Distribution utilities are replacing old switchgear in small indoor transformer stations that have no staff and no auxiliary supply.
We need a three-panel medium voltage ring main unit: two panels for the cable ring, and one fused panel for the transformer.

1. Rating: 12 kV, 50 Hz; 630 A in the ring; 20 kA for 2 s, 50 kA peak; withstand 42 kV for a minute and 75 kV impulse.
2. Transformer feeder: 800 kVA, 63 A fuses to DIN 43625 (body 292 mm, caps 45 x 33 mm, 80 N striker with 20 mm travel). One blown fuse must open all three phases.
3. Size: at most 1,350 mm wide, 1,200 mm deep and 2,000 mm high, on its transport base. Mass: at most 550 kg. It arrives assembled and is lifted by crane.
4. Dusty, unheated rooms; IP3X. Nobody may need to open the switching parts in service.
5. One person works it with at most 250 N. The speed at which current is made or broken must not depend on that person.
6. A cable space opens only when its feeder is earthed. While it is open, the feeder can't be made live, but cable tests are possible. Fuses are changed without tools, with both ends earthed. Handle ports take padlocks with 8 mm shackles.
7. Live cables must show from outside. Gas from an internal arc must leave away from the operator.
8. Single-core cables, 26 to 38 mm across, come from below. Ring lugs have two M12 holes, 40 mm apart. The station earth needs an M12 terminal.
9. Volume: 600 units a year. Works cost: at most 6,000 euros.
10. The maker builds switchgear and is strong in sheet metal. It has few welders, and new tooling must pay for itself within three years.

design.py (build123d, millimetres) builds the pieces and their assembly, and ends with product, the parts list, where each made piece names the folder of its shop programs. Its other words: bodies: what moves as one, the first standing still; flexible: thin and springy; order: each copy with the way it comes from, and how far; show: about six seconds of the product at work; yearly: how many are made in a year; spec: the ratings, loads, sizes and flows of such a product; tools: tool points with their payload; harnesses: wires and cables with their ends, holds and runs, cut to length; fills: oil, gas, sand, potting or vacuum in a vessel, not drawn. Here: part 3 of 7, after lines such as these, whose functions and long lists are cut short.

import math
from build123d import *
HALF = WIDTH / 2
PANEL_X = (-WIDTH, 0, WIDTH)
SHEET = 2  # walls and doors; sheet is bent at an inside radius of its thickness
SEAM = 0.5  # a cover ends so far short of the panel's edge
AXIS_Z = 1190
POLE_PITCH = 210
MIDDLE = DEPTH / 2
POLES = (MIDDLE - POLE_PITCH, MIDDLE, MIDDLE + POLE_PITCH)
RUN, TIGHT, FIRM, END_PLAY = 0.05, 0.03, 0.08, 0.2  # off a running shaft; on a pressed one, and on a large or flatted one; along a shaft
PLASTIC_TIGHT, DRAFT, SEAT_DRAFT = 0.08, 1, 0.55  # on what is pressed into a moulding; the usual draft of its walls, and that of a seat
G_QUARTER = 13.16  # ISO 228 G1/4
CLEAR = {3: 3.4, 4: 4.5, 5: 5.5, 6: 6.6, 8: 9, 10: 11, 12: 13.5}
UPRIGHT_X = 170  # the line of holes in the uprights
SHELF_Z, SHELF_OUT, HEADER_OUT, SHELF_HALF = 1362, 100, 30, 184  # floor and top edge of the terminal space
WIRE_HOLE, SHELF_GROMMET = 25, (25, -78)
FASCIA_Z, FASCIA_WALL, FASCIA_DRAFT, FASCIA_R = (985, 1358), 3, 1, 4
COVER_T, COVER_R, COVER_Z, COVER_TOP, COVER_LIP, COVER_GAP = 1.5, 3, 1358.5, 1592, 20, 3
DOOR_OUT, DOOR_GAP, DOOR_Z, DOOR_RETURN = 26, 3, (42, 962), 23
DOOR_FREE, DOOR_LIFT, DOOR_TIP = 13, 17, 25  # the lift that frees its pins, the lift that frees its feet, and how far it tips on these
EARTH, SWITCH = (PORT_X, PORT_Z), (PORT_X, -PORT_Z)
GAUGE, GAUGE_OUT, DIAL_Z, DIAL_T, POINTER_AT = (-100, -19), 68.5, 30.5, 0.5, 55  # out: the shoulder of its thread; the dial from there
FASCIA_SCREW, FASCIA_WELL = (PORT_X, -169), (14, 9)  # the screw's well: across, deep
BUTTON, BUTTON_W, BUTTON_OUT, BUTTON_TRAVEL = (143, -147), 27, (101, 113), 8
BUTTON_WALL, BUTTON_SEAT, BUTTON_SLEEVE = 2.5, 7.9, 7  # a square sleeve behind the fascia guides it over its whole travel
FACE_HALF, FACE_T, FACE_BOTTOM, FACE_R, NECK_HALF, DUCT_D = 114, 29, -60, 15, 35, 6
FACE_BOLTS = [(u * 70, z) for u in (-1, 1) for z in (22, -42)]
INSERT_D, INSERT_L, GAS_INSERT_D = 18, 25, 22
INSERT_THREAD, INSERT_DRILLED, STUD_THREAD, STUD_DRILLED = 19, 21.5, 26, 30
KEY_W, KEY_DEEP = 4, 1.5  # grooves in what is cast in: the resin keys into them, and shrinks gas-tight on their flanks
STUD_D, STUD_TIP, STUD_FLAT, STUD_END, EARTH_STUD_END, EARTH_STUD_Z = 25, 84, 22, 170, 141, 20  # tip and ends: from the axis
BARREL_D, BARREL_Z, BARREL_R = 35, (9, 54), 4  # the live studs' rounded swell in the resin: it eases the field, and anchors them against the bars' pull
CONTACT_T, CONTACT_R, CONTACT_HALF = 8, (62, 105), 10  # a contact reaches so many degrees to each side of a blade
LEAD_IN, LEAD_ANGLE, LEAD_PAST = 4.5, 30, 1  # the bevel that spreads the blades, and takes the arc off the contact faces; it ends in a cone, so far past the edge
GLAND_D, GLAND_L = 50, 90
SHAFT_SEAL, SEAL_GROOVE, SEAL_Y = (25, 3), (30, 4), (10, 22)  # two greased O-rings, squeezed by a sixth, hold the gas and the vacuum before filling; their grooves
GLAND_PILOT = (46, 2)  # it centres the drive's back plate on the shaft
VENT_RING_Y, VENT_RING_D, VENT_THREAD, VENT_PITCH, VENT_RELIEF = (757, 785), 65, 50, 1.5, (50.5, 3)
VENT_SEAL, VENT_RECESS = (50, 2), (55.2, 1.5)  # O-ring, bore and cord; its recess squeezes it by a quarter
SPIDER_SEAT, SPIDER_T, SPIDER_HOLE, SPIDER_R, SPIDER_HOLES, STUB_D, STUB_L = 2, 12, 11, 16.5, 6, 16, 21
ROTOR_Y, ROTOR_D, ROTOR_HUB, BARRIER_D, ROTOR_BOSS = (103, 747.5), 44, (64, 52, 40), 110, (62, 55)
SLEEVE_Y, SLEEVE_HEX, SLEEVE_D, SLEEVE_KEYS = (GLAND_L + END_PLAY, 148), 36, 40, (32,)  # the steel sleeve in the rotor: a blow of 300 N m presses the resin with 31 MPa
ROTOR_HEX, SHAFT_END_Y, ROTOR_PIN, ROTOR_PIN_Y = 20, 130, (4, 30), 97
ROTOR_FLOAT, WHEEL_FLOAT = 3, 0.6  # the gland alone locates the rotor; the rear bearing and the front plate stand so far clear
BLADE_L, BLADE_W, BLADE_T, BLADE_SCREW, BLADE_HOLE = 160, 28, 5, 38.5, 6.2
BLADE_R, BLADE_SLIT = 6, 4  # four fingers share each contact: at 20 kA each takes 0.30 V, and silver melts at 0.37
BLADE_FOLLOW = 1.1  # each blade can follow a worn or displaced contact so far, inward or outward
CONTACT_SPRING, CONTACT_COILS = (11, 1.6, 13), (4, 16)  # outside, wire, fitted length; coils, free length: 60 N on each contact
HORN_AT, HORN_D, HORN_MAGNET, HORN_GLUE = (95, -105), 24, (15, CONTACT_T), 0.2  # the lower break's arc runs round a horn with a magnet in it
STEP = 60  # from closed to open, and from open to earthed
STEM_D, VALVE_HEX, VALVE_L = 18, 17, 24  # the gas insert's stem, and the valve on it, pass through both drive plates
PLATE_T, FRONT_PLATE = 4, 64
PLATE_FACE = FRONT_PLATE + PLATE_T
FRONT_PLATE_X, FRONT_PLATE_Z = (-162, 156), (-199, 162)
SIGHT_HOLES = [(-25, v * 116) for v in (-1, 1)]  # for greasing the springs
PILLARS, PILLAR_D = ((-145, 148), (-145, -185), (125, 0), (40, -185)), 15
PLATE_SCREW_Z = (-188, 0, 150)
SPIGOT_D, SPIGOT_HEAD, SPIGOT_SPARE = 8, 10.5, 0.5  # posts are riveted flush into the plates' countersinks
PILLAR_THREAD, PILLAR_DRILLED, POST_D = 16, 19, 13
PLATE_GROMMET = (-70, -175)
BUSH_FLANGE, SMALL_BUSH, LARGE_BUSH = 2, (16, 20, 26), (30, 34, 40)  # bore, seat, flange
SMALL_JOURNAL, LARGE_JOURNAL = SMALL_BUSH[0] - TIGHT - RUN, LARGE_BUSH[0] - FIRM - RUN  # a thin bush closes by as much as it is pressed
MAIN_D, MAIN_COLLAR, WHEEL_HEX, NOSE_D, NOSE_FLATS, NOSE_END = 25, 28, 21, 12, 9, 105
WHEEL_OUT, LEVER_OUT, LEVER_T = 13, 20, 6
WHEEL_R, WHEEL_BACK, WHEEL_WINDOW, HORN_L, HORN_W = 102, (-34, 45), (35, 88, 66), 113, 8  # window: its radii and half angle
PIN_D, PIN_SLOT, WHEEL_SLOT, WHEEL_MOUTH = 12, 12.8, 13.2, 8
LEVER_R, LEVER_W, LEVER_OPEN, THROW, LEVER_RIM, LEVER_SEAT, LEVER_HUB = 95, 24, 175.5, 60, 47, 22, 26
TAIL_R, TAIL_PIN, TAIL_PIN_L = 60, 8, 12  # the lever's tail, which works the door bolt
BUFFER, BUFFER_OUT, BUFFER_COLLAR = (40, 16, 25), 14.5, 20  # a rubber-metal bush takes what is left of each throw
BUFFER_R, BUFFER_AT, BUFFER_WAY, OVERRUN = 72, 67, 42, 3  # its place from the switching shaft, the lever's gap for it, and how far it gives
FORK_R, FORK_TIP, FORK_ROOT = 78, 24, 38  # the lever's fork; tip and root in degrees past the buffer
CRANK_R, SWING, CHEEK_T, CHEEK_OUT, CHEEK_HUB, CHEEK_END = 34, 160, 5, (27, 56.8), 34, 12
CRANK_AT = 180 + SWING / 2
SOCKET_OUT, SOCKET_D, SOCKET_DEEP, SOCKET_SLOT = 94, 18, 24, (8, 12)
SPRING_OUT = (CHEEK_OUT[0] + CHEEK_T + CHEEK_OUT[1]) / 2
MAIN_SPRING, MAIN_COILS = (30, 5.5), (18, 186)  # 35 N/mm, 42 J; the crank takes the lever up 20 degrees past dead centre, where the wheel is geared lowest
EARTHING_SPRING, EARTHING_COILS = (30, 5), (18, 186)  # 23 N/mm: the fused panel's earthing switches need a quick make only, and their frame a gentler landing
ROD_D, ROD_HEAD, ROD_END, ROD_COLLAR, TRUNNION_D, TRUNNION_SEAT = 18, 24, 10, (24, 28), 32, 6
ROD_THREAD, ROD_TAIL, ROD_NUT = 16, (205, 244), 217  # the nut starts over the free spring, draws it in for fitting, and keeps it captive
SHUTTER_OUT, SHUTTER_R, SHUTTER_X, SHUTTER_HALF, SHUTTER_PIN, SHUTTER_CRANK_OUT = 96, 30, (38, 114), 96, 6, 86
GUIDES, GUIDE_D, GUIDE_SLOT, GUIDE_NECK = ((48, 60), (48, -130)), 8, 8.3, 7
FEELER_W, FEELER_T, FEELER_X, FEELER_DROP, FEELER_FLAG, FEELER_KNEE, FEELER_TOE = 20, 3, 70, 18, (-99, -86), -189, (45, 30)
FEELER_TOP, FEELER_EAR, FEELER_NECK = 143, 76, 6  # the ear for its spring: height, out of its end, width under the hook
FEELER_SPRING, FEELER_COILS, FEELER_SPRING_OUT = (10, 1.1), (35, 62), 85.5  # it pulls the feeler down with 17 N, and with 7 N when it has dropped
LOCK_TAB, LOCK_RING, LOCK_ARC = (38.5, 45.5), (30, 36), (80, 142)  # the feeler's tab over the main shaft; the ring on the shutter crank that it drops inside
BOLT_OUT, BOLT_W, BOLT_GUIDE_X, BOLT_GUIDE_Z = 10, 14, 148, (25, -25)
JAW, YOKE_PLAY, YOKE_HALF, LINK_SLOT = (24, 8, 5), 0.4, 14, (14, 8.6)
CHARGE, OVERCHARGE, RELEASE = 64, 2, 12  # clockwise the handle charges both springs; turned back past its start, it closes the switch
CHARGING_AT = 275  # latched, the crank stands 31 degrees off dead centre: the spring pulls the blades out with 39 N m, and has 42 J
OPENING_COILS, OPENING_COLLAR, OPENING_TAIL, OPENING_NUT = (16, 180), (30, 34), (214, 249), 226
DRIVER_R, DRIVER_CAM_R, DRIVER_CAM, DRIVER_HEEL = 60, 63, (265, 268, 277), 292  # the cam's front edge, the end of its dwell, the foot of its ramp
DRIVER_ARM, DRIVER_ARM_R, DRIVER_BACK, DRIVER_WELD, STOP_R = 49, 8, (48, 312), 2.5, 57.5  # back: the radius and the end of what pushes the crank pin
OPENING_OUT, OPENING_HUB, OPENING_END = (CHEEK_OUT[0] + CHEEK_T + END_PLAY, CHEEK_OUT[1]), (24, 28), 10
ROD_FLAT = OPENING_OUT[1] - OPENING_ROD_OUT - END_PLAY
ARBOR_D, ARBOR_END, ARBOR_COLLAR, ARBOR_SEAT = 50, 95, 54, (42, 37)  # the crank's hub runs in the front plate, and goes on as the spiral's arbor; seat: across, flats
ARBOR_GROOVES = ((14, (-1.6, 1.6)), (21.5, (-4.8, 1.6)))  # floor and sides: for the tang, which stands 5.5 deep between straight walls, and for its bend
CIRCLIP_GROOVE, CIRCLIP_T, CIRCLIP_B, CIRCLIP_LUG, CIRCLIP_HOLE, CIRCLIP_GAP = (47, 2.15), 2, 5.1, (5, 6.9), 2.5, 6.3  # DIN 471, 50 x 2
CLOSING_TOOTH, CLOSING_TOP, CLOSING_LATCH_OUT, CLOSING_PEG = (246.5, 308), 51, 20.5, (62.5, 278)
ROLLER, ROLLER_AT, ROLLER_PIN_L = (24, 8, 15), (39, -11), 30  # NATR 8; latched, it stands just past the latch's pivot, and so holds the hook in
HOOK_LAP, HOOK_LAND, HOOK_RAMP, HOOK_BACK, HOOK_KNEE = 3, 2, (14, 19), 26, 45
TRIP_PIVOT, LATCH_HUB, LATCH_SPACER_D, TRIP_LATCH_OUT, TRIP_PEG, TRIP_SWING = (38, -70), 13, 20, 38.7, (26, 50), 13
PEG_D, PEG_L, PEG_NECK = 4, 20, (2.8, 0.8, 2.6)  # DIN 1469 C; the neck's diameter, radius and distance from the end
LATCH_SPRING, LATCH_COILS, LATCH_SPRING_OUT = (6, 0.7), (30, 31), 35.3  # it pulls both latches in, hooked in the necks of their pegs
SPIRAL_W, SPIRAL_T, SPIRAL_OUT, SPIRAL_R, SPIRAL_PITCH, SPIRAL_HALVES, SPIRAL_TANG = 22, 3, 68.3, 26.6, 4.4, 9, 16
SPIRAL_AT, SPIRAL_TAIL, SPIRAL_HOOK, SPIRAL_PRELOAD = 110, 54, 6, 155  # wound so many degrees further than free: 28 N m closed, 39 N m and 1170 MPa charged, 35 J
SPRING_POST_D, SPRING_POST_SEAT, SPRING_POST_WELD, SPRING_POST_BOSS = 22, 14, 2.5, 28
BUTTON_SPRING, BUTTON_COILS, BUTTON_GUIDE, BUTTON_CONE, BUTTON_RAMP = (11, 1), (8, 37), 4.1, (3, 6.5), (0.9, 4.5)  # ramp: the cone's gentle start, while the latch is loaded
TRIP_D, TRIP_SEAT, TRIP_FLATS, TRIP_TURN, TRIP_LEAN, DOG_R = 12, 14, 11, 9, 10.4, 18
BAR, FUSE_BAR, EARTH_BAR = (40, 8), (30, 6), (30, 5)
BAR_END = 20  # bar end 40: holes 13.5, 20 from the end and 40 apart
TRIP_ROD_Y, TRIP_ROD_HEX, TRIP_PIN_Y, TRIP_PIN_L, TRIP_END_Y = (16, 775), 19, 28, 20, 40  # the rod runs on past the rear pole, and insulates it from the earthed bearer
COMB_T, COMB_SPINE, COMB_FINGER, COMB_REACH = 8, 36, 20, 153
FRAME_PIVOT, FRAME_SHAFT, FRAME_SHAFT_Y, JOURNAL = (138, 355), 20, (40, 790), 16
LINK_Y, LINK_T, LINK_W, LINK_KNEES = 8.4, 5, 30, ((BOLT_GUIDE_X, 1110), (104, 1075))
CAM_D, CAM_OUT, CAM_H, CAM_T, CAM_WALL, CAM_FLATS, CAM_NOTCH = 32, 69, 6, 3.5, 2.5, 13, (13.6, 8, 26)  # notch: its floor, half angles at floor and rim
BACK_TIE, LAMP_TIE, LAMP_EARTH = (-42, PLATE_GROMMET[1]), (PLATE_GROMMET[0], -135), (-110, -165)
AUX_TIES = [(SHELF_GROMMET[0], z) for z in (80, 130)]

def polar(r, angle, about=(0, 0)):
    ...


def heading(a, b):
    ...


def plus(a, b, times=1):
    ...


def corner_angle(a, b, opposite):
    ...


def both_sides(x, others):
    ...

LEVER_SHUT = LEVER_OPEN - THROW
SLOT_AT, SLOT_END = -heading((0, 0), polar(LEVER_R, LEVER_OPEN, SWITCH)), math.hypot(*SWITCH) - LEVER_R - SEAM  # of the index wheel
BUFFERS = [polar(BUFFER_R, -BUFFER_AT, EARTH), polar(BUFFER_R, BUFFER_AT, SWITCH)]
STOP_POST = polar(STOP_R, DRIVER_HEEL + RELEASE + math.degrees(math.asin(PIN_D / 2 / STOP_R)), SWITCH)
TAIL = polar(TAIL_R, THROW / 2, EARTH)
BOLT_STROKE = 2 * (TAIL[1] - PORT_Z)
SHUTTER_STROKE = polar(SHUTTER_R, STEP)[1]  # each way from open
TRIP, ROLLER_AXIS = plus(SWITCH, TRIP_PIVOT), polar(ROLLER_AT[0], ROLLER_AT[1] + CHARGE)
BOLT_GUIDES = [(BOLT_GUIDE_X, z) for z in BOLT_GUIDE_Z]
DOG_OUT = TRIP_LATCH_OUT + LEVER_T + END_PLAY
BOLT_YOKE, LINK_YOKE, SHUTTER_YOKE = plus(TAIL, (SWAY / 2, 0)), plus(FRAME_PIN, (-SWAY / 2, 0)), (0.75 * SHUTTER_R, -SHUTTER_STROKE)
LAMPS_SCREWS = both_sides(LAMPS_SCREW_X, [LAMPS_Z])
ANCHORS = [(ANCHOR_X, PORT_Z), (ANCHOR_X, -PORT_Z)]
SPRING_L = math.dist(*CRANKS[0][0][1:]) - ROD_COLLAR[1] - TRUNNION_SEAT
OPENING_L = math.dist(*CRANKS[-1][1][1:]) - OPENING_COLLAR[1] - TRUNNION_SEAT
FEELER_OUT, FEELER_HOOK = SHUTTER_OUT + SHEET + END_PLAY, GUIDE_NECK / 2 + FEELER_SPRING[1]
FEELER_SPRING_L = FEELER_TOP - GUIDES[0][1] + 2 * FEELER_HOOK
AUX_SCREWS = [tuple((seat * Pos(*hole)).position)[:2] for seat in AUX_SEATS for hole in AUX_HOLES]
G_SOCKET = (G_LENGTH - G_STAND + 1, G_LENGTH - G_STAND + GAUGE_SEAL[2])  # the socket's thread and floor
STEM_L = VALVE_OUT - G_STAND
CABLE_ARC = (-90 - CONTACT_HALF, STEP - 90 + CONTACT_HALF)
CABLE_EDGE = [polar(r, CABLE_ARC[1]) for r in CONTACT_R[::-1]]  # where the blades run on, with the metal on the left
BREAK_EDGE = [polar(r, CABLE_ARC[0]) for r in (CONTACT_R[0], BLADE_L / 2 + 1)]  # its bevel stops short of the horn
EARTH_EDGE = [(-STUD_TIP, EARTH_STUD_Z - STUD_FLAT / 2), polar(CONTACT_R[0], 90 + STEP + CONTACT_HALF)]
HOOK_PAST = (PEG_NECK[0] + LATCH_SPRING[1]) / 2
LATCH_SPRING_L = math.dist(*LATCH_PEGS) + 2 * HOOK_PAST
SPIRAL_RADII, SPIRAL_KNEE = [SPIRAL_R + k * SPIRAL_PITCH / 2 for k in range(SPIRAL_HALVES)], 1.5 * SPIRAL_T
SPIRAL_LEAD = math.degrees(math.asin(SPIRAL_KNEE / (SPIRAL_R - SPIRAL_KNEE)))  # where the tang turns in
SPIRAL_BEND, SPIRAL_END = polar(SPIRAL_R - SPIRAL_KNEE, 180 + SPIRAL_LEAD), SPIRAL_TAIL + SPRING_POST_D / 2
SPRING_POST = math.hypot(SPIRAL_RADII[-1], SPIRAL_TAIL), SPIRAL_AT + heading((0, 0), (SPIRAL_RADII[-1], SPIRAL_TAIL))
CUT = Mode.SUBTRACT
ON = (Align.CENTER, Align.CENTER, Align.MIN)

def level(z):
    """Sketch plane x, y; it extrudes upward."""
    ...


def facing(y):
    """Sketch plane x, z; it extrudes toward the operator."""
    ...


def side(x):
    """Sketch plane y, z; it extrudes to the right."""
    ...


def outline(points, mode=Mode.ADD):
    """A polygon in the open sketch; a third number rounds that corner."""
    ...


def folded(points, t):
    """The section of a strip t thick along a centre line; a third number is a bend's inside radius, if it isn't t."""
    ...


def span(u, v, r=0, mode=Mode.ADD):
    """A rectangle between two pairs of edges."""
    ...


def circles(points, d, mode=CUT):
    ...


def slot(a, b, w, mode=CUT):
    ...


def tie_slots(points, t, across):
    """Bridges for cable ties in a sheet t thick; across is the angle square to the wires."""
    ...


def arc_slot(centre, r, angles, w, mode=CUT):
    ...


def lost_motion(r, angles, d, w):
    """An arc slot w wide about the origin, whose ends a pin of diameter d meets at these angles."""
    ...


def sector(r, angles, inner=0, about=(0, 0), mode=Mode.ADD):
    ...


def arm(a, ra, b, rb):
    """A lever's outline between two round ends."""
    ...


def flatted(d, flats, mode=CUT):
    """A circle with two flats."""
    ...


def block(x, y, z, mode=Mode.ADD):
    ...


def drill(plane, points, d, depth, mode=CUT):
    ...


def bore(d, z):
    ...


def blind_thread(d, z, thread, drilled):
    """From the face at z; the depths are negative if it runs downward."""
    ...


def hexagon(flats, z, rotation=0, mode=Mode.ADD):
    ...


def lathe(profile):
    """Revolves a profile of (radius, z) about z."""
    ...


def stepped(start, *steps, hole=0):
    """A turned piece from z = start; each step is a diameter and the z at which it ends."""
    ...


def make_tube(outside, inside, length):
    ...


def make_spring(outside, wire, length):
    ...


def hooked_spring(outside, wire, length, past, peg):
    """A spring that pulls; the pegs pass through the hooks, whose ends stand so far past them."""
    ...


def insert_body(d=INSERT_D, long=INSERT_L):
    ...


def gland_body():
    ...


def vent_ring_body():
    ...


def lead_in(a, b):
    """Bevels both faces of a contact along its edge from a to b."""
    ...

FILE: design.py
def stopped_lead_in(a, b):
    """The same, but the bevels run out at b."""
    wide, way = LEAD_IN + LEAD_PAST, heading(a, b)
    deep, end = wide * math.tan(math.radians(LEAD_ANGLE)), polar(LEAD_PAST, way - 90, b)
    with BuildPart() as grooves:
        with BuildSketch(side(0)):
            outline([(0, CONTACT_T / 2 - deep), (2 * wide, CONTACT_T / 2 + deep), (-2 * wide, CONTACT_T / 2 + deep)])
        extrude(amount=2 * math.dist(a, b))
        with BuildSketch(side(0)):
            outline([(0, CONTACT_T / 2 - deep), (2 * wide, CONTACT_T / 2 + deep), (0, CONTACT_T / 2 + deep)])
        revolve(axis=Axis.Z, revolution_arc=180)
        mirror(about=Plane.XY)
    add(Pos(*end) * Rot(0, 0, way + 180) * grooves.part, mode=CUT)


def make_cable_contact(bevelled=True):
    """Wide enough to meet the blades both closed and earthed."""
    root, horn = STUD_TIP + STUD_FLAT, polar(*HORN_AT)
    with BuildPart() as contact:
        with BuildSketch():
            sector(CONTACT_R[1], CABLE_ARC, CONTACT_R[0])
            fillet(vertices(), 5)
            span((-STUD_D / 2, STUD_D / 2), (-root, -STUD_TIP))  # sits on the stud's shoulder
            circles([horn], HORN_D, Mode.ADD)
            circles([horn], HORN_MAGNET[0] + HORN_GLUE)
            circles([(0, STUD_FLAT / 2 - root)], CLEAR[8])
        extrude(amount=CONTACT_T / 2, both=True)
        if bevelled:
            lead_in(*CABLE_EDGE)
            stopped_lead_in(*BREAK_EDGE)
    return contact.part


def make_earth_contact(bevelled=True):
    root, far, high = STUD_TIP + STUD_FLAT, 90 + STEP - CONTACT_HALF, EARTH_STUD_Z + 14
    with BuildPart() as contact:
        with BuildSketch():
            outline([(-root, EARTH_EDGE[0][1], 2), *[(*corner, 5) for corner in (*EARTH_EDGE, polar(CONTACT_R[0], far), polar(STUD_TIP, far))], (-root, high, 2)])
            circles([(STUD_FLAT / 2 - root, EARTH_STUD_Z)], CLEAR[8])
        extrude(amount=CONTACT_T / 2, both=True)
        if bevelled:
            lead_in(*EARTH_EDGE)
    return contact.part


def make_cast_insert():
    with BuildPart() as insert:
        add(insert_body())
        blind_thread(10, 0, INSERT_THREAD, INSERT_DRILLED)
    return insert.part


def make_gas_insert():
    """Its stem carries the fill valve. The back plate bears on its shoulder, at z = 0, which earths the gauge."""
    with BuildPart() as insert:
        add(insert_body(GAS_INSERT_D))
        stepped(-STEM_L, (STEM_D, 0))
        bore(DUCT_D, (-STEM_L, INSERT_L))
        blind_thread(G_QUARTER, -STEM_L, *G_SOCKET)
    return insert.part


def make_shaft_gland():
    """The shaft's collar and the rotor's sleeve run against its two ends."""
    (pilot, proud), (groove, wide) = GLAND_PILOT, SEAL_GROOVE
    with BuildPart() as gland:
        add(gland_body())
        stepped(-proud, (pilot - RUN, 0))
        bore(MAIN_D, (-proud, GLAND_L))
        for y in SEAL_Y:
            bore(groove, (y - wide / 2, y + wide / 2))
    return gland.part


def make_vent_ring(thread=VENT_THREAD):
    long = VENT_RING_Y[1] - VENT_RING_Y[0]
    with BuildPart() as ring:
        add(vent_ring_body())
        bore(VENT_THREAD - 2 * SPIDER_SEAT, (0, long))
        bore(thread, (SPIDER_SEAT, long))
        bore(VENT_RELIEF[0], (SPIDER_SEAT, SPIDER_SEAT + VENT_RELIEF[1]))
        bore(VENT_RECESS[0], (long - VENT_RECESS[1], long))
    return ring.part


def make_rear_bearing():
    """The rotor's rear journal; the gas reaches the bursting disc through its holes."""
    nose = ROTOR_Y[1] + ROTOR_FLOAT - VENT_RING_Y[0]
    with BuildPart() as bearing:
        stepped(nose - STUB_L, (STUB_D - 2 * RUN, nose), (STUB_D + 4, SPIDER_SEAT), (VENT_THREAD, SPIDER_T))
        with PolarLocations(SPIDER_R, SPIDER_HOLES):
            Cylinder(SPIDER_HOLE / 2, SPIDER_T, align=ON, mode=CUT)
    return bearing.part


def sleeve_body():
    """Hexagon bar with its corners turned off, and a groove that the resin keys into."""
    long = SLEEVE_Y[1] - SLEEVE_Y[0]
    with BuildPart() as sleeve:
        stepped(0, (SLEEVE_D, SLEEVE_KEYS[0]), (SLEEVE_HEX - 2 * KEY_DEEP, SLEEVE_KEYS[0] + KEY_W), (SLEEVE_D, long))
        fillet(sleeve.edges().group_by(Axis.Z)[-1], BARREL_R)
        hexagon(SLEEVE_HEX, (0, long), mode=Mode.INTERSECT)
    return sleeve.part


def make_rotor_sleeve():
    """Cast into the rotor, it takes the main shaft's hexagon; z = 0 is the face that runs on the gland."""
    with BuildPart() as sleeve:
        add(sleeve_body())
        hexagon(ROTOR_HEX, (0, SLEEVE_Y[1] - SLEEVE_Y[0]), mode=CUT)
        drill(facing(SLEEVE_D), [(0, ROTOR_PIN_Y - SLEEVE_Y[0])], ROTOR_PIN[0], 2 * SLEEVE_D)
    return sleeve.part


def make_rotor():
    """About z, which points at the operator; the origin is the middle pole, the blades lie along x."""
    front, back, poles = MIDDLE - ROTOR_Y[0], MIDDLE - ROTOR_Y[1], [(0, 0, MIDDLE - y) for y in POLES]
    with BuildPart() as rotor:
        profile = [(0, back), (ROTOR_D / 2, back)]
        for z in (-POLE_PITCH / 2, POLE_PITCH / 2):  # barriers between the phases
            profile += [(ROTOR_D / 2, z - 5, 4), (BARRIER_D / 2, z - 2.5, 2), (BARRIER_D / 2, z + 2.5, 2), (ROTOR_D / 2, z + 5, 4)]
        r, root = ROTOR_BOSS[0] / 2, front - ROTOR_BOSS[1]
        lathe([*profile, (ROTOR_D / 2, root + ROTOR_D / 2 - r, 8), (r, root, 8), (r, front, 3), (0, front)])
        for _, _, z in poles:
            with BuildSketch(level(z)):
                RectangleRounded(*ROTOR_HUB[:2], 8)
            extrude(amount=ROTOR_HUB[2] / 2, both=True)
        with Locations(*poles):
            Box(BLADE_L, BLADE_W + 0.4, CONTACT_T + 2 * (BLADE_T + BLADE_FOLLOW), mode=CUT)
            Box(2 * BLADE_SCREW - BLADE_HOLE - END_PLAY, BLADE_W + 0.4, CONTACT_T - 2 * BLADE_FOLLOW)  # the open blades rest on this web, between their screws
        add(ROTOR.inverse() * SLEEVE * sleeve_body(), mode=CUT)
        bore(STUB_D, (back, back + STUB_L + 1))
    return rotor.part


def make_blade():
    with BuildPart() as blade:
        with BuildSketch():
            RectangleRounded(BLADE_L, BLADE_W, BLADE_R)
            circles(both_sides(BLADE_SCREW, [0]), BLADE_HOLE)
            for u in (-1, 1):
                slot((u * BLADE_SCREW, 0), (u * BLADE_L, 0), BLADE_SLIT)
            fillet(vertices().filter_by(lambda corner: abs(abs(corner.Y) - BLADE_SLIT / 2) < 1e-6), 2)
        extrude(amount=BLADE_T)
    return blade.part


def make_contact_spring():
    return make_spring(*CONTACT_SPRING)


# ---- Drive; z points at the operator
def spigot_holes(points):
    """Countersunk from behind."""
    drill(level(0), points, SPIGOT_D, PLATE_T)
    with Locations(*points):
        Cone(SPIGOT_HEAD / 2, SPIGOT_D / 2, (SPIGOT_HEAD - SPIGOT_D) / 2, align=ON, mode=CUT)


def spigot(riveted):
    """The end of a post, in the plate that lies under z = 0."""
    r, head = SPIGOT_D / 2, SPIGOT_HEAD / 2
    if riveted:
        lathe([(0, 0), (0, -PLATE_T), (head, -PLATE_T), (r, head - r - PLATE_T), (r, 0)])
    else:
        stepped(-PLATE_T - SPIGOT_SPARE, (SPIGOT_D - RUN, 0))


def make_back_plate():
    with BuildPart() as plate:
        with BuildSketch():
            span((SEAM - HALF, HALF - SEAM), (FASCIA_Z[0] - AXIS_Z, COVER_Z - SEAM - AXIS_Z), 2)
            span((-SHELF_HALF, SHELF_HALF), (0, SHELF_Z - SEAM - AXIS_Z), 1)  # it shuts the busbar space up to the terminal wall
            circles([(0, 0)], MAIN_COLLAR + 2)
            circles([EARTH, SWITCH], SMALL_BUSH[1])
            circles([*ANCHORS, *BUFFERS, TRIP], PIN_D)
            circles(FACE_BOLTS, CLEAR[10])
            circles(both_sides(UPRIGHT_X, PLATE_SCREW_Z), CLEAR[6])
            circles([GAUGE], STEM_D + 2)
            circles([BUTTON], BUTTON_GUIDE)
            circles([PLATE_GROMMET], WIRE_HOLE)
            tie_slots([BACK_TIE], PLATE_T, 90)
            slot(plus(BOLT_GUIDES[0], (0, OVERRUN)), plus(BOLT_GUIDES[1], (0, -BOLT_STROKE - OVERRUN)), GUIDE_SLOT)
        extrude(amount=PLATE_T)
        bore(GLAND_PILOT[0], (0, GLAND_PILOT[1] + END_PLAY))
        spigot_holes([*PILLARS, STOP_POST])
    return plate.part


def make_ring_front_plate():
    feeler = FEELER_X - FEELER_W / 2 - 2, FEELER_X + FEELER_W / 2 + 2
    with BuildPart() as plate:
        with BuildSketch():
            span(FRONT_PLATE_X, FRONT_PLATE_Z, 8)
            span(feeler, (FRONT_PLATE_Z[0] - 5, FEELER_KNEE + DOOR_LIFT), 2, CUT)
            circles([(0, 0)], SMALL_BUSH[1])
            circles([EARTH, SWITCH], LARGE_BUSH[1])
            circles(ANCHORS + BUFFERS, PIN_D)
            circles(PILLARS, CLEAR[8])
            circles([*LAMPS_SCREWS, LAMP_EARTH], 4)
            circles(AUX_SCREWS, 3)
            circles([PLATE_GROMMET], WIRE_HOLE)
            tie_slots([LAMP_TIE, *AUX_TIES], PLATE_T, 0)
            circles([FASCIA_SCREW], 5)
            circles([GAUGE], 22)
            circles(SIGHT_HOLES, 56)
        extrude(amount=PLATE_T)
        spigot_holes(GUIDES)
    return plate.part


def make_fuse_front_plate():
    r, angle = SPRING_POST
    with BuildPart() as plate:
        add(make_ring_front_plate())
        with BuildSketch():
            circles([TRIP, BUTTON, STOP_POST], GUIDE_D, Mode.ADD)
            circles([SWITCH], ARBOR_D, Mode.ADD)
            arc_slot(SWITCH, r, (angle - THROW - OVERRUN, angle + OVERRUN), SPRING_POST_D + 3, Mode.ADD)
        extrude(amount=PLATE_T, mode=CUT)
    return plate.part


def make_pillar(riveted=True):
    with BuildPart() as pillar:
        stepped(0, (PILLAR_D, FRONT_PLATE - PLATE_T))
        spigot(riveted)
        blind_thread(8, FRONT_PLATE - PLATE_T, -PILLAR_THREAD, -PILLAR_DRILLED)
    return pillar.part


def make_stop_post(riveted=True):
    """Ends the charging driver's closing stroke."""
    with BuildPart() as post:
        stepped(0, (PIN_D, FRONT_PLATE - END_PLAY - PLATE_T), (GUIDE_D - RUN, FRONT_PLATE))
        spigot(riveted)
    return post.part


def make_buffer_post():
    """It stands in both plates; z = 0 is the frame's face."""
    _, seat, long = BUFFER
    with BuildPart() as post:
        stepped(END_PLAY, (PIN_D + TIGHT, PLATE_T), (BUFFER_COLLAR, BUFFER_OUT), (seat + TIGHT, BUFFER_OUT + long), (seat - SEAM, FRONT_PLATE - END_PLAY), (PIN_D - RUN, PLATE_FACE))
    return post.part


def bush(hole, seat, collar, tight):
    with BuildPart() as sleeve:
        stepped(-PLATE_T, (seat + tight, 0), (collar, BUSH_FLANGE), hole=hole)
        chamfer(sleeve.edges().group_by(Axis.Z)[0], 0.4)
    return sleeve.part


def make_small_bush():
    return bush(*SMALL_BUSH, TIGHT)


def make_large_bush():
    return bush(*LARGE_BUSH, FIRM)


def make_main_shaft(stock=0):
    """The wheel's hexagon and the seals' track are hardened; stock is what stands on the track before it is ground."""
    seat = WHEEL_OUT + LEVER_T
    with BuildPart() as shaft:
        r, collar, root = (MAIN_D - RUN) / 2 + stock, GLAND_PILOT[1] + END_PLAY / 2, SEAM - GLAND_L
        lathe([(0, root), ((ROTOR_HEX - RUN) / math.sqrt(3), root), (r, root + 3), (r, collar), (MAIN_COLLAR / 2, collar), (MAIN_COLLAR / 2, WHEEL_OUT), (0, WHEEL_OUT)])  # a cone leads it through the seals
        hexagon(ROTOR_HEX - RUN, (-SHAFT_END_Y, 0))
        drill(Plane.XZ.rotated((0, 0, STEP)).offset(-MAIN_D), [(0, -ROTOR_PIN_Y)], ROTOR_PIN[0], 2 * MAIN_D)
        hexagon(WHEEL_HEX, (WHEEL_OUT, seat - END_PLAY))
        stepped(WHEEL_OUT, (SMALL_JOURNAL, CAM_OUT))
        with BuildSketch(level(CAM_OUT)):
            flatted(SMALL_JOURNAL, CAM_FLATS - RUN, Mode.ADD)
        extrude(amount=SHUTTER_CRANK_OUT - CAM_OUT)
        with BuildSketch(level(SHUTTER_CRANK_OUT)):
            flatted(NOSE_D, NOSE_FLATS, Mode.ADD)
        extrude(amount=NOSE_END - SHUTTER_CRANK_OUT)
    return shaft.part


def make_wheel_spacer():
    return make_tube(25, SMALL_BUSH[0] + END_PLAY, FRONT_PLATE - BUSH_FLANGE - WHEEL_FLOAT - WHEEL_OUT - LEVER_T)


def make_index_wheel():
    """Drawn open: each lever's pin then stands against a horn, and the two stop and lock it. Once one has turned it, the rim shuts the other out."""
    inner, outer, half = WHEEL_WINDOW
    flank, back = (polar(off, SLOT_AT + 90, polar(HORN_L, SLOT_AT)) for off in (WHEEL_SLOT / 2, WHEEL_SLOT / 2 + HORN_W))
    with BuildPart() as wheel:
        with BuildSketch() as face:
            sector(WHEEL_R, (-SLOT_AT, SLOT_AT))
            horn = [polar(WHEEL_R, SLOT_AT), flank, (*back, 3), (*WHEEL_BACK, 10)]
            outline([(0, 0), *horn, *[(x, -y, *r) for x, y, *r in horn[::-1]]])
            for u in (-1, 1):
                slot(polar(SLOT_END, u * SLOT_AT), polar(2 * WHEEL_R, u * SLOT_AT), WHEEL_SLOT)
            fillet(face.vertices().filter_by(lambda corner: corner.X > 0 and abs(corner.Y) > outer), WHEEL_MOUTH)
            with BuildSketch(mode=CUT):
                sector(outer, (-half, half), inner)
                fillet(vertices(), 8)
            RegularPolygon(WHEEL_HEX / 2 + RUN, 6, major_radius=False, mode=CUT)
        extrude(amount=LEVER_T)
    return wheel.part


def lever_outline(free):
    """Completes a lever in the open sketch: the arm along x, the fork that lands on the buffer, and a slot that leaves the crank pin free between two angles."""
    opened, shut = BUFFER_AT - LEVER_OPEN, BUFFER_AT - LEVER_SHUT
    sector(FORK_R, (opened - FORK_TIP, 0))
    outline([(0, 0), polar(LEVER_RIM, opened - FORK_ROOT), polar(FORK_R, opened - FORK_TIP)])
    slot((0, 0), (LEVER_R, 0), LEVER_W, Mode.ADD)
    lost_motion(BUFFER_R, (opened, shut), BUFFER[0], BUFFER_WAY)
    lost_motion(CRANK_R, free, PIN_D + END_PLAY, PIN_SLOT)
    circles([(LEVER_R, 0)], PIN_D - TIGHT)


def make_throw_lever():
    """The crank's pin runs free in its slot until the spring is past dead centre. Turned over, it serves the earthing shaft."""
    tail = polar(TAIL_R, THROW / 2 - LEVER_OPEN)
    with BuildPart() as lever:
        with BuildSketch():
            sector(LEVER_RIM, (0, CRANK_AT - LEVER_OPEN + 30))
            fillet(vertices().sort_by(Axis.Y)[-1], 5)
            arm((0, 0), 20, tail, 10)
            lever_outline((CRANK_AT - SWING - LEVER_SHUT, CRANK_AT - LEVER_OPEN))
            circles([(0, 0)], LEVER_SEAT)
            circles([tail], TAIL_PIN - TIGHT)
        extrude(amount=LEVER_T / 2, both=True)
    return lever.part


def make_lever_hub():
    with BuildPart() as hub:
        stepped(PLATE_T + BUSH_FLANGE + END_PLAY / 2 - LEVER_OUT, (LEVER_HUB, 0), (LEVER_SEAT + TIGHT, LEVER_T + END_PLAY / 2), hole=SMALL_BUSH[0])
    return hub.part


def make_operating_shaft():
    with BuildPart() as shaft:
        stepped(SEAM, (SMALL_JOURNAL, LEVER_OUT + LEVER_T + END_PLAY), (LARGE_JOURNAL, SOCKET_OUT))
        bore(SOCKET_D, (SOCKET_OUT - SOCKET_DEEP, SOCKET_OUT))
        chamfer(shaft.edges().group_by(Axis.Z)[0] + shaft.edges().group_by(Axis.Z)[-1], 0.8)
        with BuildSketch(level(SOCKET_OUT)):
            Rectangle(SOCKET_SLOT[0], 2 * LARGE_BUSH[0])
        extrude(amount=-SOCKET_SLOT[1], mode=CUT)
    return shaft.part


def make_crank_cheek():
    """Should a buffer fail, its flank meets the spring rod's collar."""
    with BuildPart() as cheek:
        with BuildSketch():
            arm((0, 0), CHEEK_HUB, (CRANK_R, 0), CHEEK_END)
            circles([(0, 0)], LARGE_BUSH[0])
            circles([(CRANK_R, 0)], PIN_D - TIGHT)
        extrude(amount=CHEEK_T)
    return cheek.part


def make_spring_rod(collar=ROD_COLLAR, tail=ROD_TAIL):
    """Along z; the origin is the crank pin's eye."""
    with BuildPart() as rod:
        stepped(-ROD_END, (ROD_HEAD, collar[0]), (MAIN_SPRING[0], collar[1]), (ROD_D - END_PLAY, tail[0]), (ROD_THREAD, tail[1]))
        chamfer(rod.edges().group_by(Axis.Z)[0] + rod.edges().group_by(Axis.Z)[-1], 1.5)
        drill(side(-ROD_HEAD), [(0, 0)], PIN_D + 2 * RUN, 2 * ROD_HEAD)
    return rod.part


def make_opening_rod():
    """Its flats run between the opening plates."""
    with BuildPart() as rod:
        add(make_spring_rod(OPENING_COLLAR, OPENING_TAIL))
        for u in (-1, 1):
            block((u * ROD_FLAT, u * ROD_HEAD), (-ROD_HEAD, ROD_HEAD), (-ROD_END, OPENING_COLLAR[0]), CUT)
    return rod.part


def make_trunnion(out=SPRING_OUT):
    with BuildPart() as trunnion:
        stepped(0, (PIN_D - RUN, PLATE_T + END_PLAY), (20, LEVER_OUT + LEVER_T), (TRUNNION_D, FRONT_PLATE - END_PLAY), (PIN_D - RUN, PLATE_FACE))
        block((TRUNNION_SEAT, TRUNNION_D), (-TRUNNION_D, TRUNNION_D), (out - TRUNNION_D / 2, FRONT_PLATE), CUT)
        drill(side(-TRUNNION_D), [(0, out)], ROD_D, 2 * TRUNNION_D)
    return trunnion.part


def make_toggle_spring():
    return make_spring(*MAIN_SPRING, SPRING_L)


def make_earthing_spring():
    return make_spring(*EARTHING_SPRING, SPRING_L)


def make_opening_spring():
    return make_spring(*MAIN_SPRING, OPENING_L)

def make_signal_cam():
    """On the main shaft's flats. Its notch lets one auxiliary switch go when earthed and the other when closed; its rim forces their contacts open."""
    (floor, narrow, wide), long = CAM_NOTCH, SHUTTER_CRANK_OUT - CAM_OUT - END_PLAY / 2
    with BuildPart() as cam:
        with BuildSketch(level(CAM_H)):
            Circle(CAM_D / 2)
            outline([polar(r, STEP + angle) for r, angle in ((floor, narrow), (floor, -narrow), (CAM_D / 2, -wide), (CAM_D, 0), (CAM_D / 2, wide))], CUT)
        extrude(amount=-CAM_T)
        for root, end in ((CAM_H - CAM_T, 0), (CAM_H, long)):  # the hub lies between the shaft's shoulder and the shutter crank
            with BuildSketch(level(root)):
                flatted(SMALL_BUSH[0] + 2 * CAM_WALL, CAM_FLATS + 2 * CAM_WALL, Mode.ADD)
            extrude(amount=end - root, taper=DRAFT)
        fillet([edge for face in cam.faces().filter_by(Plane.XY) for hub in face.inner_wires() for edge in hub.edges()], CAM_T / 3)
        mouth = RUN + 2 * long * math.tan(math.radians(SEAT_DRAFT))
        with BuildSketch(level(long)):
            flatted(SMALL_BUSH[0] + mouth, CAM_FLATS + mouth, Mode.ADD)
        extrude(amount=-long, taper=SEAT_DRAFT, mode=CUT)
    return cam.part


# ---- Interlocks
def make_shutter_crank():
    """With the door off, the feeler's tab stands inside its ring: the switch can be opened for a cable test, but the sector stops it there, and the ring keeps the feeler down."""
    with BuildPart() as crank:
        with BuildSketch():
            arm((0, 0), 12, (SHUTTER_R, 0), 7)
            sector(LOCK_RING[1], (0, LOCK_ARC[0]))
            sector(LOCK_RING[1], LOCK_ARC, LOCK_RING[0])
            flatted(NOSE_D - TIGHT, NOSE_FLATS - TIGHT)
            circles([(SHUTTER_R, 0)], SHUTTER_PIN - TIGHT)
        extrude(amount=PLATE_T)
    return crank.part


def make_shutter():
    """Drawn open. It rises over the earthing port when the switch is closed, and sinks over the other when it is earthed."""
    (left, right), fork = SHUTTER_X, SHUTTER_R / 2 - 5
    with BuildPart() as shutter:
        with BuildSketch():
            outline([(left, -SHUTTER_HALF), (right, -SHUTTER_HALF, 4), (right, SHUTTER_HALF, 4), (left, SHUTTER_HALF), (left, YOKE_HALF, 6), (fork, YOKE_HALF, 2),
                     (fork, -YOKE_HALF, 2), (left, -YOKE_HALF, 6)])
            span((left, left + FEELER_W), (GUIDES[1][1] - SHUTTER_STROKE - 9, -2 * YOKE_HALF), 4)
            for guide in GUIDES:
                slot(plus(guide, (0, -SHUTTER_STROKE - 1)), plus(guide, (0, SHUTTER_STROKE + 1)), GUIDE_SLOT)
        extrude(amount=SHEET)
    return shutter.part


def make_guide_post(riveted=True):
    """The feeler's spring is hooked in the upper one's neck."""
    clip, neck, half = FEELER_OUT + FEELER_T + END_PLAY - PLATE_FACE, FEELER_SPRING_OUT - PLATE_FACE, FEELER_SPRING[0] / 2 + END_PLAY
    with BuildPart() as post:
        stepped(0, (POST_D, neck - half), (GUIDE_NECK, neck + half), (POST_D, SHUTTER_OUT - END_PLAY / 2 - PLATE_FACE), (GUIDE_D - RUN, clip), (6, clip + 0.75), (GUIDE_D - RUN, clip + 2.5))
        spigot(riveted)
    return post.part


def make_door_feeler():
    """Stands on the door's grip. With the door off its spring pulls it down: its flag bars the switching port, and its tab locks the main shaft against closing.
    The door lifts it again by its ramp."""
    x, y, half = GUIDES[0][0], -FEELER_OUT - FEELER_T / 2, FEELER_W / 2
    foot, low = DOOR_Z[1] + SHEET + FEELER_T / 2 - AXIS_Z, GUIDES[1][1] - FEELER_DROP - half
    leg, stem = [(y, FEELER_FLAG[1]), (y, FEELER_KNEE), *[(-out, foot) for out in FEELER_TOE]], [(y, low), (y, FEELER_TOP), (-FEELER_EAR, FEELER_TOP)]
    with BuildPart() as feeler:
        with BuildSketch(facing(y)):
            span((x, FEELER_X), (low, FEELER_FLAG[1]))
            span((x, SHUTTER_X[1]), FEELER_FLAG)
        extrude(amount=FEELER_T / 2, both=True)
        for middle, line in ((FEELER_X, leg), (x, stem)):
            with BuildSketch(side(middle)):
                folded(line, FEELER_T)
            extrude(amount=half, both=True)
        with BuildSketch(level(LOCK_TAB[0])):
            folded([(x, y), (0, y), (0, SEAM - SHUTTER_CRANK_OUT)], FEELER_T)
        extrude(amount=LOCK_TAB[1] - LOCK_TAB[0])
        with BuildSketch(facing(y)):
            for _, z in GUIDES:
                slot((x, z - DOOR_LIFT - 1), (x, z + FEELER_DROP), GUIDE_SLOT, Mode.ADD)
        extrude(amount=FEELER_T, both=True, mode=CUT)
        with BuildSketch(level(FEELER_TOP)):
            with Locations(*[(x + u * half, -FEELER_SPRING_OUT) for u in (-1, 1)]):
                Rectangle(FEELER_W - FEELER_NECK, FEELER_SPRING[0] + 2 * END_PLAY)
        extrude(amount=FEELER_T, both=True, mode=CUT)
    return feeler.part


def make_feeler_spring():
    """Its hooks are open to the right."""
    half = GUIDE_NECK / 2 + RUN
    with BuildPart() as spring:
        add(hooked_spring(*FEELER_SPRING, FEELER_SPRING_L, FEELER_HOOK, GUIDE_NECK))
        for z in (FEELER_HOOK, FEELER_SPRING_L - FEELER_HOOK):
            block((0, FEELER_W), (-FEELER_W, FEELER_W), (z - half, z + half), CUT)
    return spring.part


def make_door_bolt():
    """Its yoke hangs on the earthing lever's tail, and it slides under the buffers; its tip stands over the door unless the switch is earthed. The origin is the yoke."""
    high, low = (plus(guide, BOLT_YOKE, -1) for guide in BOLT_GUIDES)
    tip, half = DOOR_Z[1] + 2 + OVERRUN + BOLT_STROKE - AXIS_Z - TAIL[1], BOLT_W / 2
    with BuildPart() as bolt:
        with BuildSketch():
            span((-half, half), (tip, 0), 2)
            span((low[0] - half, half), (low[1] - half, YOKE_HALF), 2)
            span((low[0] - half, JAW[0] / 2), (-YOKE_HALF, YOKE_HALF), 2)
            circles([high, low], GUIDE_D)
        extrude(amount=PLATE_T)
    return bolt.part


def make_yoke_jaw():
    """A pair of them, welded on a slide, takes a crank's pin."""
    with BuildPart() as jaw:
        Box(*JAW, align=ON)
    return jaw.part


def make_bolt_guide_pin():
    """Runs in the back plate's slot; in the fused panel it carries the earthing link. z = 0 is the frame's face."""
    clip = -LINK_Y - LINK_T - END_PLAY
    with BuildPart() as pin:
        stepped(clip - 2.5, (GUIDE_D, clip - 0.75), (6, clip), (GUIDE_D, PLATE_T + END_PLAY), (14, BOLT_OUT), (GUIDE_D + TIGHT, BOLT_OUT + PLATE_T))
    return pin.part


def make_link_spacer():
    """On both guide pins, between the back plate and the earthing link."""
    with BuildPart() as spacer:
        with BuildSketch():
            slot(*BOLT_GUIDES, BOLT_W + 4, Mode.ADD)
            circles(BOLT_GUIDES, GUIDE_SLOT)
        extrude(amount=LINK_Y - 2 * END_PLAY)
    return spacer.part


# ---- Stored-energy drive of the fused panel
def make_charging_driver():
    """Welded on the handle's shaft. Clockwise it pushes the crank pin, until its arm meets the buffer. Its cam lifts the closing latch
    only when it has come back out of the crank's way, so the switch can always trip, whatever the hand does."""
    front, dwell, foot = DRIVER_CAM
    stop = BUFFER_AT + corner_angle(DRIVER_ARM, BUFFER_R, BUFFER[0] / 2 + DRIVER_ARM_R) + CHARGE + OVERCHARGE
    with BuildPart() as driver:
        with BuildSketch():
            Circle(OPENING_HUB[0])
            slot((0, 0), polar(DRIVER_ARM, stop), 2 * DRIVER_ARM_R, Mode.ADD)
            sector(DRIVER_R, (front, DRIVER_HEEL))
            sector(DRIVER_BACK[0], (front, DRIVER_BACK[1]))
            outline([(0, 0), polar(DRIVER_CAM_R, front), polar(DRIVER_CAM_R, dwell), polar(DRIVER_R, foot)])
            circles([(0, 0)], LARGE_BUSH[0])
            lost_motion(CRANK_R, (CHARGING_AT - CHARGE, CHARGING_AT), PIN_D, PIN_SLOT)
        extrude(amount=CHEEK_T)
        chamfer(driver.faces().sort_by(Axis.Z)[-1].inner_wires().edges(), DRIVER_WELD)  # the weld fills it, and is dressed flush
    return driver.part


def make_opening_plate(front=False):
    """Two of them and the charging pin are the opening spring's crank, which runs free on the shaft. The trip latch holds it by the roller between them.
    The front one takes the closing spiral's torque from the hub by two flats."""
    pin = polar(CRANK_R, CHARGING_AT)
    with BuildPart() as plate:
        with BuildSketch():
            arm((0, 0), OPENING_HUB[front], pin, CHEEK_END)
            slot((0, 0), ROLLER_AXIS, 2 * OPENING_END, Mode.ADD)
            if front:
                with Locations(Rot(0, 0, SPIRAL_AT - 90)):
                    flatted(*ARBOR_SEAT)
            else:
                circles([(0, 0)], LARGE_BUSH[1])
            circles([pin], PIN_D - TIGHT)
            circles([ROLLER_AXIS], ROLLER[1] - TIGHT)
        extrude(amount=CHEEK_T)
    return plate.part


def crank_hub_blank():
    """As it is turned; z is out."""
    (rear, front), clip, journal = OPENING_OUT, SPIRAL_OUT + SPIRAL_W + END_PLAY, ARBOR_D - 2 * RUN
    with BuildPart() as hub:
        stepped(rear, (LARGE_BUSH[1] + FIRM, rear + CHEEK_T), (LARGE_BUSH[1] + BUSH_FLANGE, front), (ARBOR_SEAT[0] + FIRM, front + CHEEK_T), (ARBOR_COLLAR, FRONT_PLATE - END_PLAY),
                (journal, clip), (CIRCLIP_GROOVE[0], clip + CIRCLIP_GROOVE[1]), (journal, ARBOR_END), hole=LARGE_BUSH[0])
        chamfer(hub.edges().group_by(Axis.Z)[0] + hub.edges().group_by(Axis.Z)[-1], 0.4)
    return hub.part


def make_crank_hub():
    """Pressed into both opening plates. Before the front plate it is the closing spiral's arbor, slit for the tang."""
    with BuildPart() as hub:
        add(crank_hub_blank())
        for u in (-1, 1):
            block((u * (ARBOR_SEAT[1] + TIGHT) / 2, u * ARBOR_D), (-ARBOR_D, ARBOR_D), (0, OPENING_OUT[1] + CHEEK_T), CUT)
        for floor, sides in ARBOR_GROOVES:
            with BuildSketch(side(-floor)):
                span(sides, (SPIRAL_OUT - SPIRAL_T / 2, ARBOR_END + SPIRAL_T), SPIRAL_T / 2)
            extrude(amount=-ARBOR_D, mode=CUT)
    return hub.part


def make_closing_plate():
    """The fused panel's switching lever; the closing latch holds it by the step in its rim."""
    post = polar(SPRING_POST[0], SPRING_POST[1] - LEVER_OPEN)
    with BuildPart() as plate:
        with BuildSketch():
            Circle(LEVER_RIM)
            sector(CLOSING_TOP, [angle - LEVER_OPEN for angle in CLOSING_TOOTH])
            circles([post], SPRING_POST_BOSS, Mode.ADD)
            lever_outline((CHARGING_AT - CHARGE - RELEASE - LEVER_OPEN, CHARGING_AT - LEVER_OPEN))
            circles([(0, 0)], LEVER_SEAT)
            circles([post], SPRING_POST_SEAT)
        extrude(amount=LEVER_T)
    return plate.part


def make_spring_post():
    """Plug-welded into the closing plate; z is out. Its slit holds the spiral's tail square, so that the strip is bent evenly and its turns stay apart."""
    half = (SPIRAL_T + END_PLAY) / 2
    with BuildPart() as post:
        stepped(LEVER_OUT + SPRING_POST_WELD, (SPRING_POST_SEAT - RUN, LEVER_OUT + LEVER_T), (SPRING_POST_D, SPIRAL_OUT + SPIRAL_W))
        block((-half, half), (-SPRING_POST_D, SPRING_POST_D), (SPIRAL_OUT, ARBOR_END), CUT)
    return post.part


def make_closing_spring():
    """A flat spiral of half turns that runs outward anticlockwise. The first lies on the arbor and keeps the tang in its slit; the tail is hooked behind the spring post."""
    half, last = SPIRAL_T / 2, SPIRAL_RADII[-1]
    hook = (last - SPIRAL_KNEE, SPIRAL_END)
    with BuildPart() as spring:
        with BuildSketch():
            span((SPIRAL_BEND[0], -SPIRAL_TANG), (-half, half))
            sector(SPIRAL_KNEE + half, (90, 180 + SPIRAL_LEAD), SPIRAL_KNEE - half, SPIRAL_BEND)
            for n, r in enumerate(SPIRAL_RADII):
                start = 0 if n % 2 else 180
                sector(r + half, (start if n else start + SPIRAL_LEAD, start + 180), r - half, (-(n % 2) * SPIRAL_PITCH / 2, 0))
            span((last - half, last + half), (0, SPIRAL_END))
            sector(SPIRAL_KNEE + half, (0, 90), SPIRAL_KNEE - half, hook)
            span((hook[0] - SPIRAL_HOOK, hook[0]), (SPIRAL_END + SPIRAL_KNEE - half, SPIRAL_END + SPIRAL_KNEE + half))
        extrude(amount=SPIRAL_W)
    return spring.part


def make_closing_latch():
    """A hook, free on the trip shaft, which is its origin; the driver's cam lifts it by its peg."""
    shaft, nose, clear = plus((0, 0), TRIP_PIVOT, -1), CLOSING_TOOTH[0] - 0.3, CLOSING_TOP + 2
    inside = ((clear + 3, nose + 44), (clear + 1, nose + 22), (clear, nose), (LEVER_RIM + 0.1, nose), (LEVER_RIM + 0.1, nose - 6))
    outside = ((clear + 2, nose - 12), (clear + 11, nose - 2), (clear + 17, nose + 26))
    with BuildPart() as latch:
        with BuildSketch():
            outline([(0, 0), *[polar(r, angle, shaft) for r, angle in inside], *[(*polar(r, angle, shaft), 4) for r, angle in outside], (0, -LATCH_HUB / 2)])
            Circle(LATCH_HUB)
            circles([(0, 0)], TRIP_SEAT)
            circles([polar(*CLOSING_PEG, shaft)], PEG_D - TIGHT)
        extrude(amount=LEVER_T)
    return latch.part


def make_trip_latch():
    """A hook, free on the trip shaft; the roller lifts it by its ramp. The button's cone pushes its flank aside; a fuse's striker turns it by the dog's pin."""
    (x, y), r, peg, way = plus(polar(*ROLLER_AT), TRIP_PIVOT, -1), ROLLER[0] / 2, polar(*TRIP_PEG), heading(TRIP, BUTTON)
    flank, nose = polar(BUTTON_CONE[0] + RUN, way - 90), (x - HOOK_LAP, y + r + RUN + HOOK_LAND)
    with BuildPart() as latch:
        with BuildSketch():
            outline([flank, peg, (HOOK_BACK, HOOK_KNEE, 20), (HOOK_BACK, nose[1] + HOOK_LAND, 10), (*plus(nose, HOOK_RAMP), 2), nose, (nose[0], y + r + RUN),
                     (x + r + 1, y + r + RUN, 6), (x + r + 1, y - r, 6), polar(HOOK_KNEE, way, flank)])
            arm((0, 0), LATCH_HUB, peg, 7)
            sector(DOG_R + 7, (TRIP_LEAN - 22, TRIP_PEG[1]))
            circles([(0, 0)], TRIP_SEAT)
            lost_motion(DOG_R, (TRIP_LEAN - 0.5, TRIP_LEAN + TRIP_SWING + 2), PEG_D, PEG_D + 0.6)
            circles([peg], PEG_D - TIGHT)
        extrude(amount=LEVER_T)
    return latch.part


def make_latch_spacer():
    return make_tube(LATCH_SPACER_D, TRIP_SEAT, TRIP_LATCH_OUT - CLOSING_LATCH_OUT - LEVER_T - END_PLAY)


def make_latch_spring():
    return hooked_spring(*LATCH_SPRING, LATCH_SPRING_L, HOOK_PAST, PEG_D)


def make_trip_shaft():
    with BuildPart() as shaft:
        stepped(-TRIP_END_Y, (TRIP_D - RUN, PLATE_T + END_PLAY), (TRIP_SEAT + 2, CLOSING_LATCH_OUT - END_PLAY / 2), (TRIP_SEAT - RUN, DOG_OUT + PLATE_T),
                (TRIP_FLATS - END_PLAY, FRONT_PLATE - END_PLAY), (GUIDE_D - RUN, PLATE_FACE))
        for u in (-1, 1):
            block((-TRIP_SEAT, TRIP_SEAT), (u * TRIP_FLATS / 2, u * TRIP_SEAT), (DOG_OUT, PLATE_FACE), CUT)
        drill(facing(TRIP_D), [(0, -TRIP_PIN_Y)], PEG_D - TIGHT, 2 * TRIP_D)
    return shaft.part


def make_trip_dog():
    with BuildPart() as dog:
        with BuildSketch():
            arm((0, 0), 11, (DOG_R, 0), 6)
            flatted(TRIP_SEAT - RUN - FIRM, TRIP_FLATS - TIGHT)
            circles([(DOG_R, 0)], PEG_D - TIGHT)
        extrude(amount=PLATE_T)
    return dog.part


def make_button_stem():
    (thin, thick), cone, stop, end = BUTTON_CONE, DOG_OUT, PLATE_T + BUTTON_TRAVEL, BUTTON_OUT[1] - BUTTON_WALL
    with BuildPart() as stem:
        lathe([(0, 1), (2, 1), (2, stop), (thin, stop), (thin, cone), plus((thin, cone), BUTTON_RAMP), (thick, cone + BUTTON_TRAVEL), (thick, FRONT_PLATE),
               ((GUIDE_D - RUN) / 2, FRONT_PLATE), ((GUIDE_D - RUN) / 2, end), (0, end)])
    return stem.part


def make_button_spring():
    return make_spring(*BUTTON_SPRING, BUTTON_OUT[0] - PLATE_FACE)


def make_trip_rod():
    """Along z, from its socket on the trip shaft to its rear journal."""
    long = TRIP_ROD_Y[1] - TRIP_ROD_Y[0]
    with BuildPart() as rod:
        hexagon(TRIP_ROD_HEX, (0, long))
        stepped(long, (JOURNAL - END_PLAY, long + 10))
        bore(TRIP_D, (0, TRIP_END_Y - TRIP_ROD_Y[0] + 2))
        drill(facing(TRIP_ROD_HEX), [(0, TRIP_PIN_Y - TRIP_ROD_Y[0])], PEG_D, 2 * TRIP_ROD_HEX)
    return rod.part


def make_trip_comb():
    """Under the trip rod, whose axis is y; a finger lies on each fuse's striker."""
    with BuildPart() as comb:
        with BuildSketch() as face:
            span((TRIP_ROD_HEX / 2 - COMB_SPINE, TRIP_ROD_HEX / 2), (-POLE_PITCH - COMB_FINGER / 2, POLE_PITCH + COMB_FINGER / 2))
            for y in POLES:
                span((-COMB_REACH, 0), (y - MIDDLE - COMB_FINGER / 2, y - MIDDLE + COMB_FINGER / 2))
            fillet(face.vertices(), 4)
        extrude(amount=COMB_T)
    return comb.part


# ---- Bars, insulators and fuse holders
def flat_bar(size, length, holes):
    """Along x about its middle; holes are (place, diameter)."""
    with BuildPart() as bar:
        with BuildSketch():
            RectangleRounded(length, size[0], 5)
            for x, d in holes:
                circles([(x, 0)], d)
        extrude(amount=size[1])
    return bar.part


def make_busbar():
    return flat_bar(BAR, PANEL_X[-1] - PANEL_X[0] + 2 * BAR_END, [(x, CLEAR[12]) for x in PANEL_X])
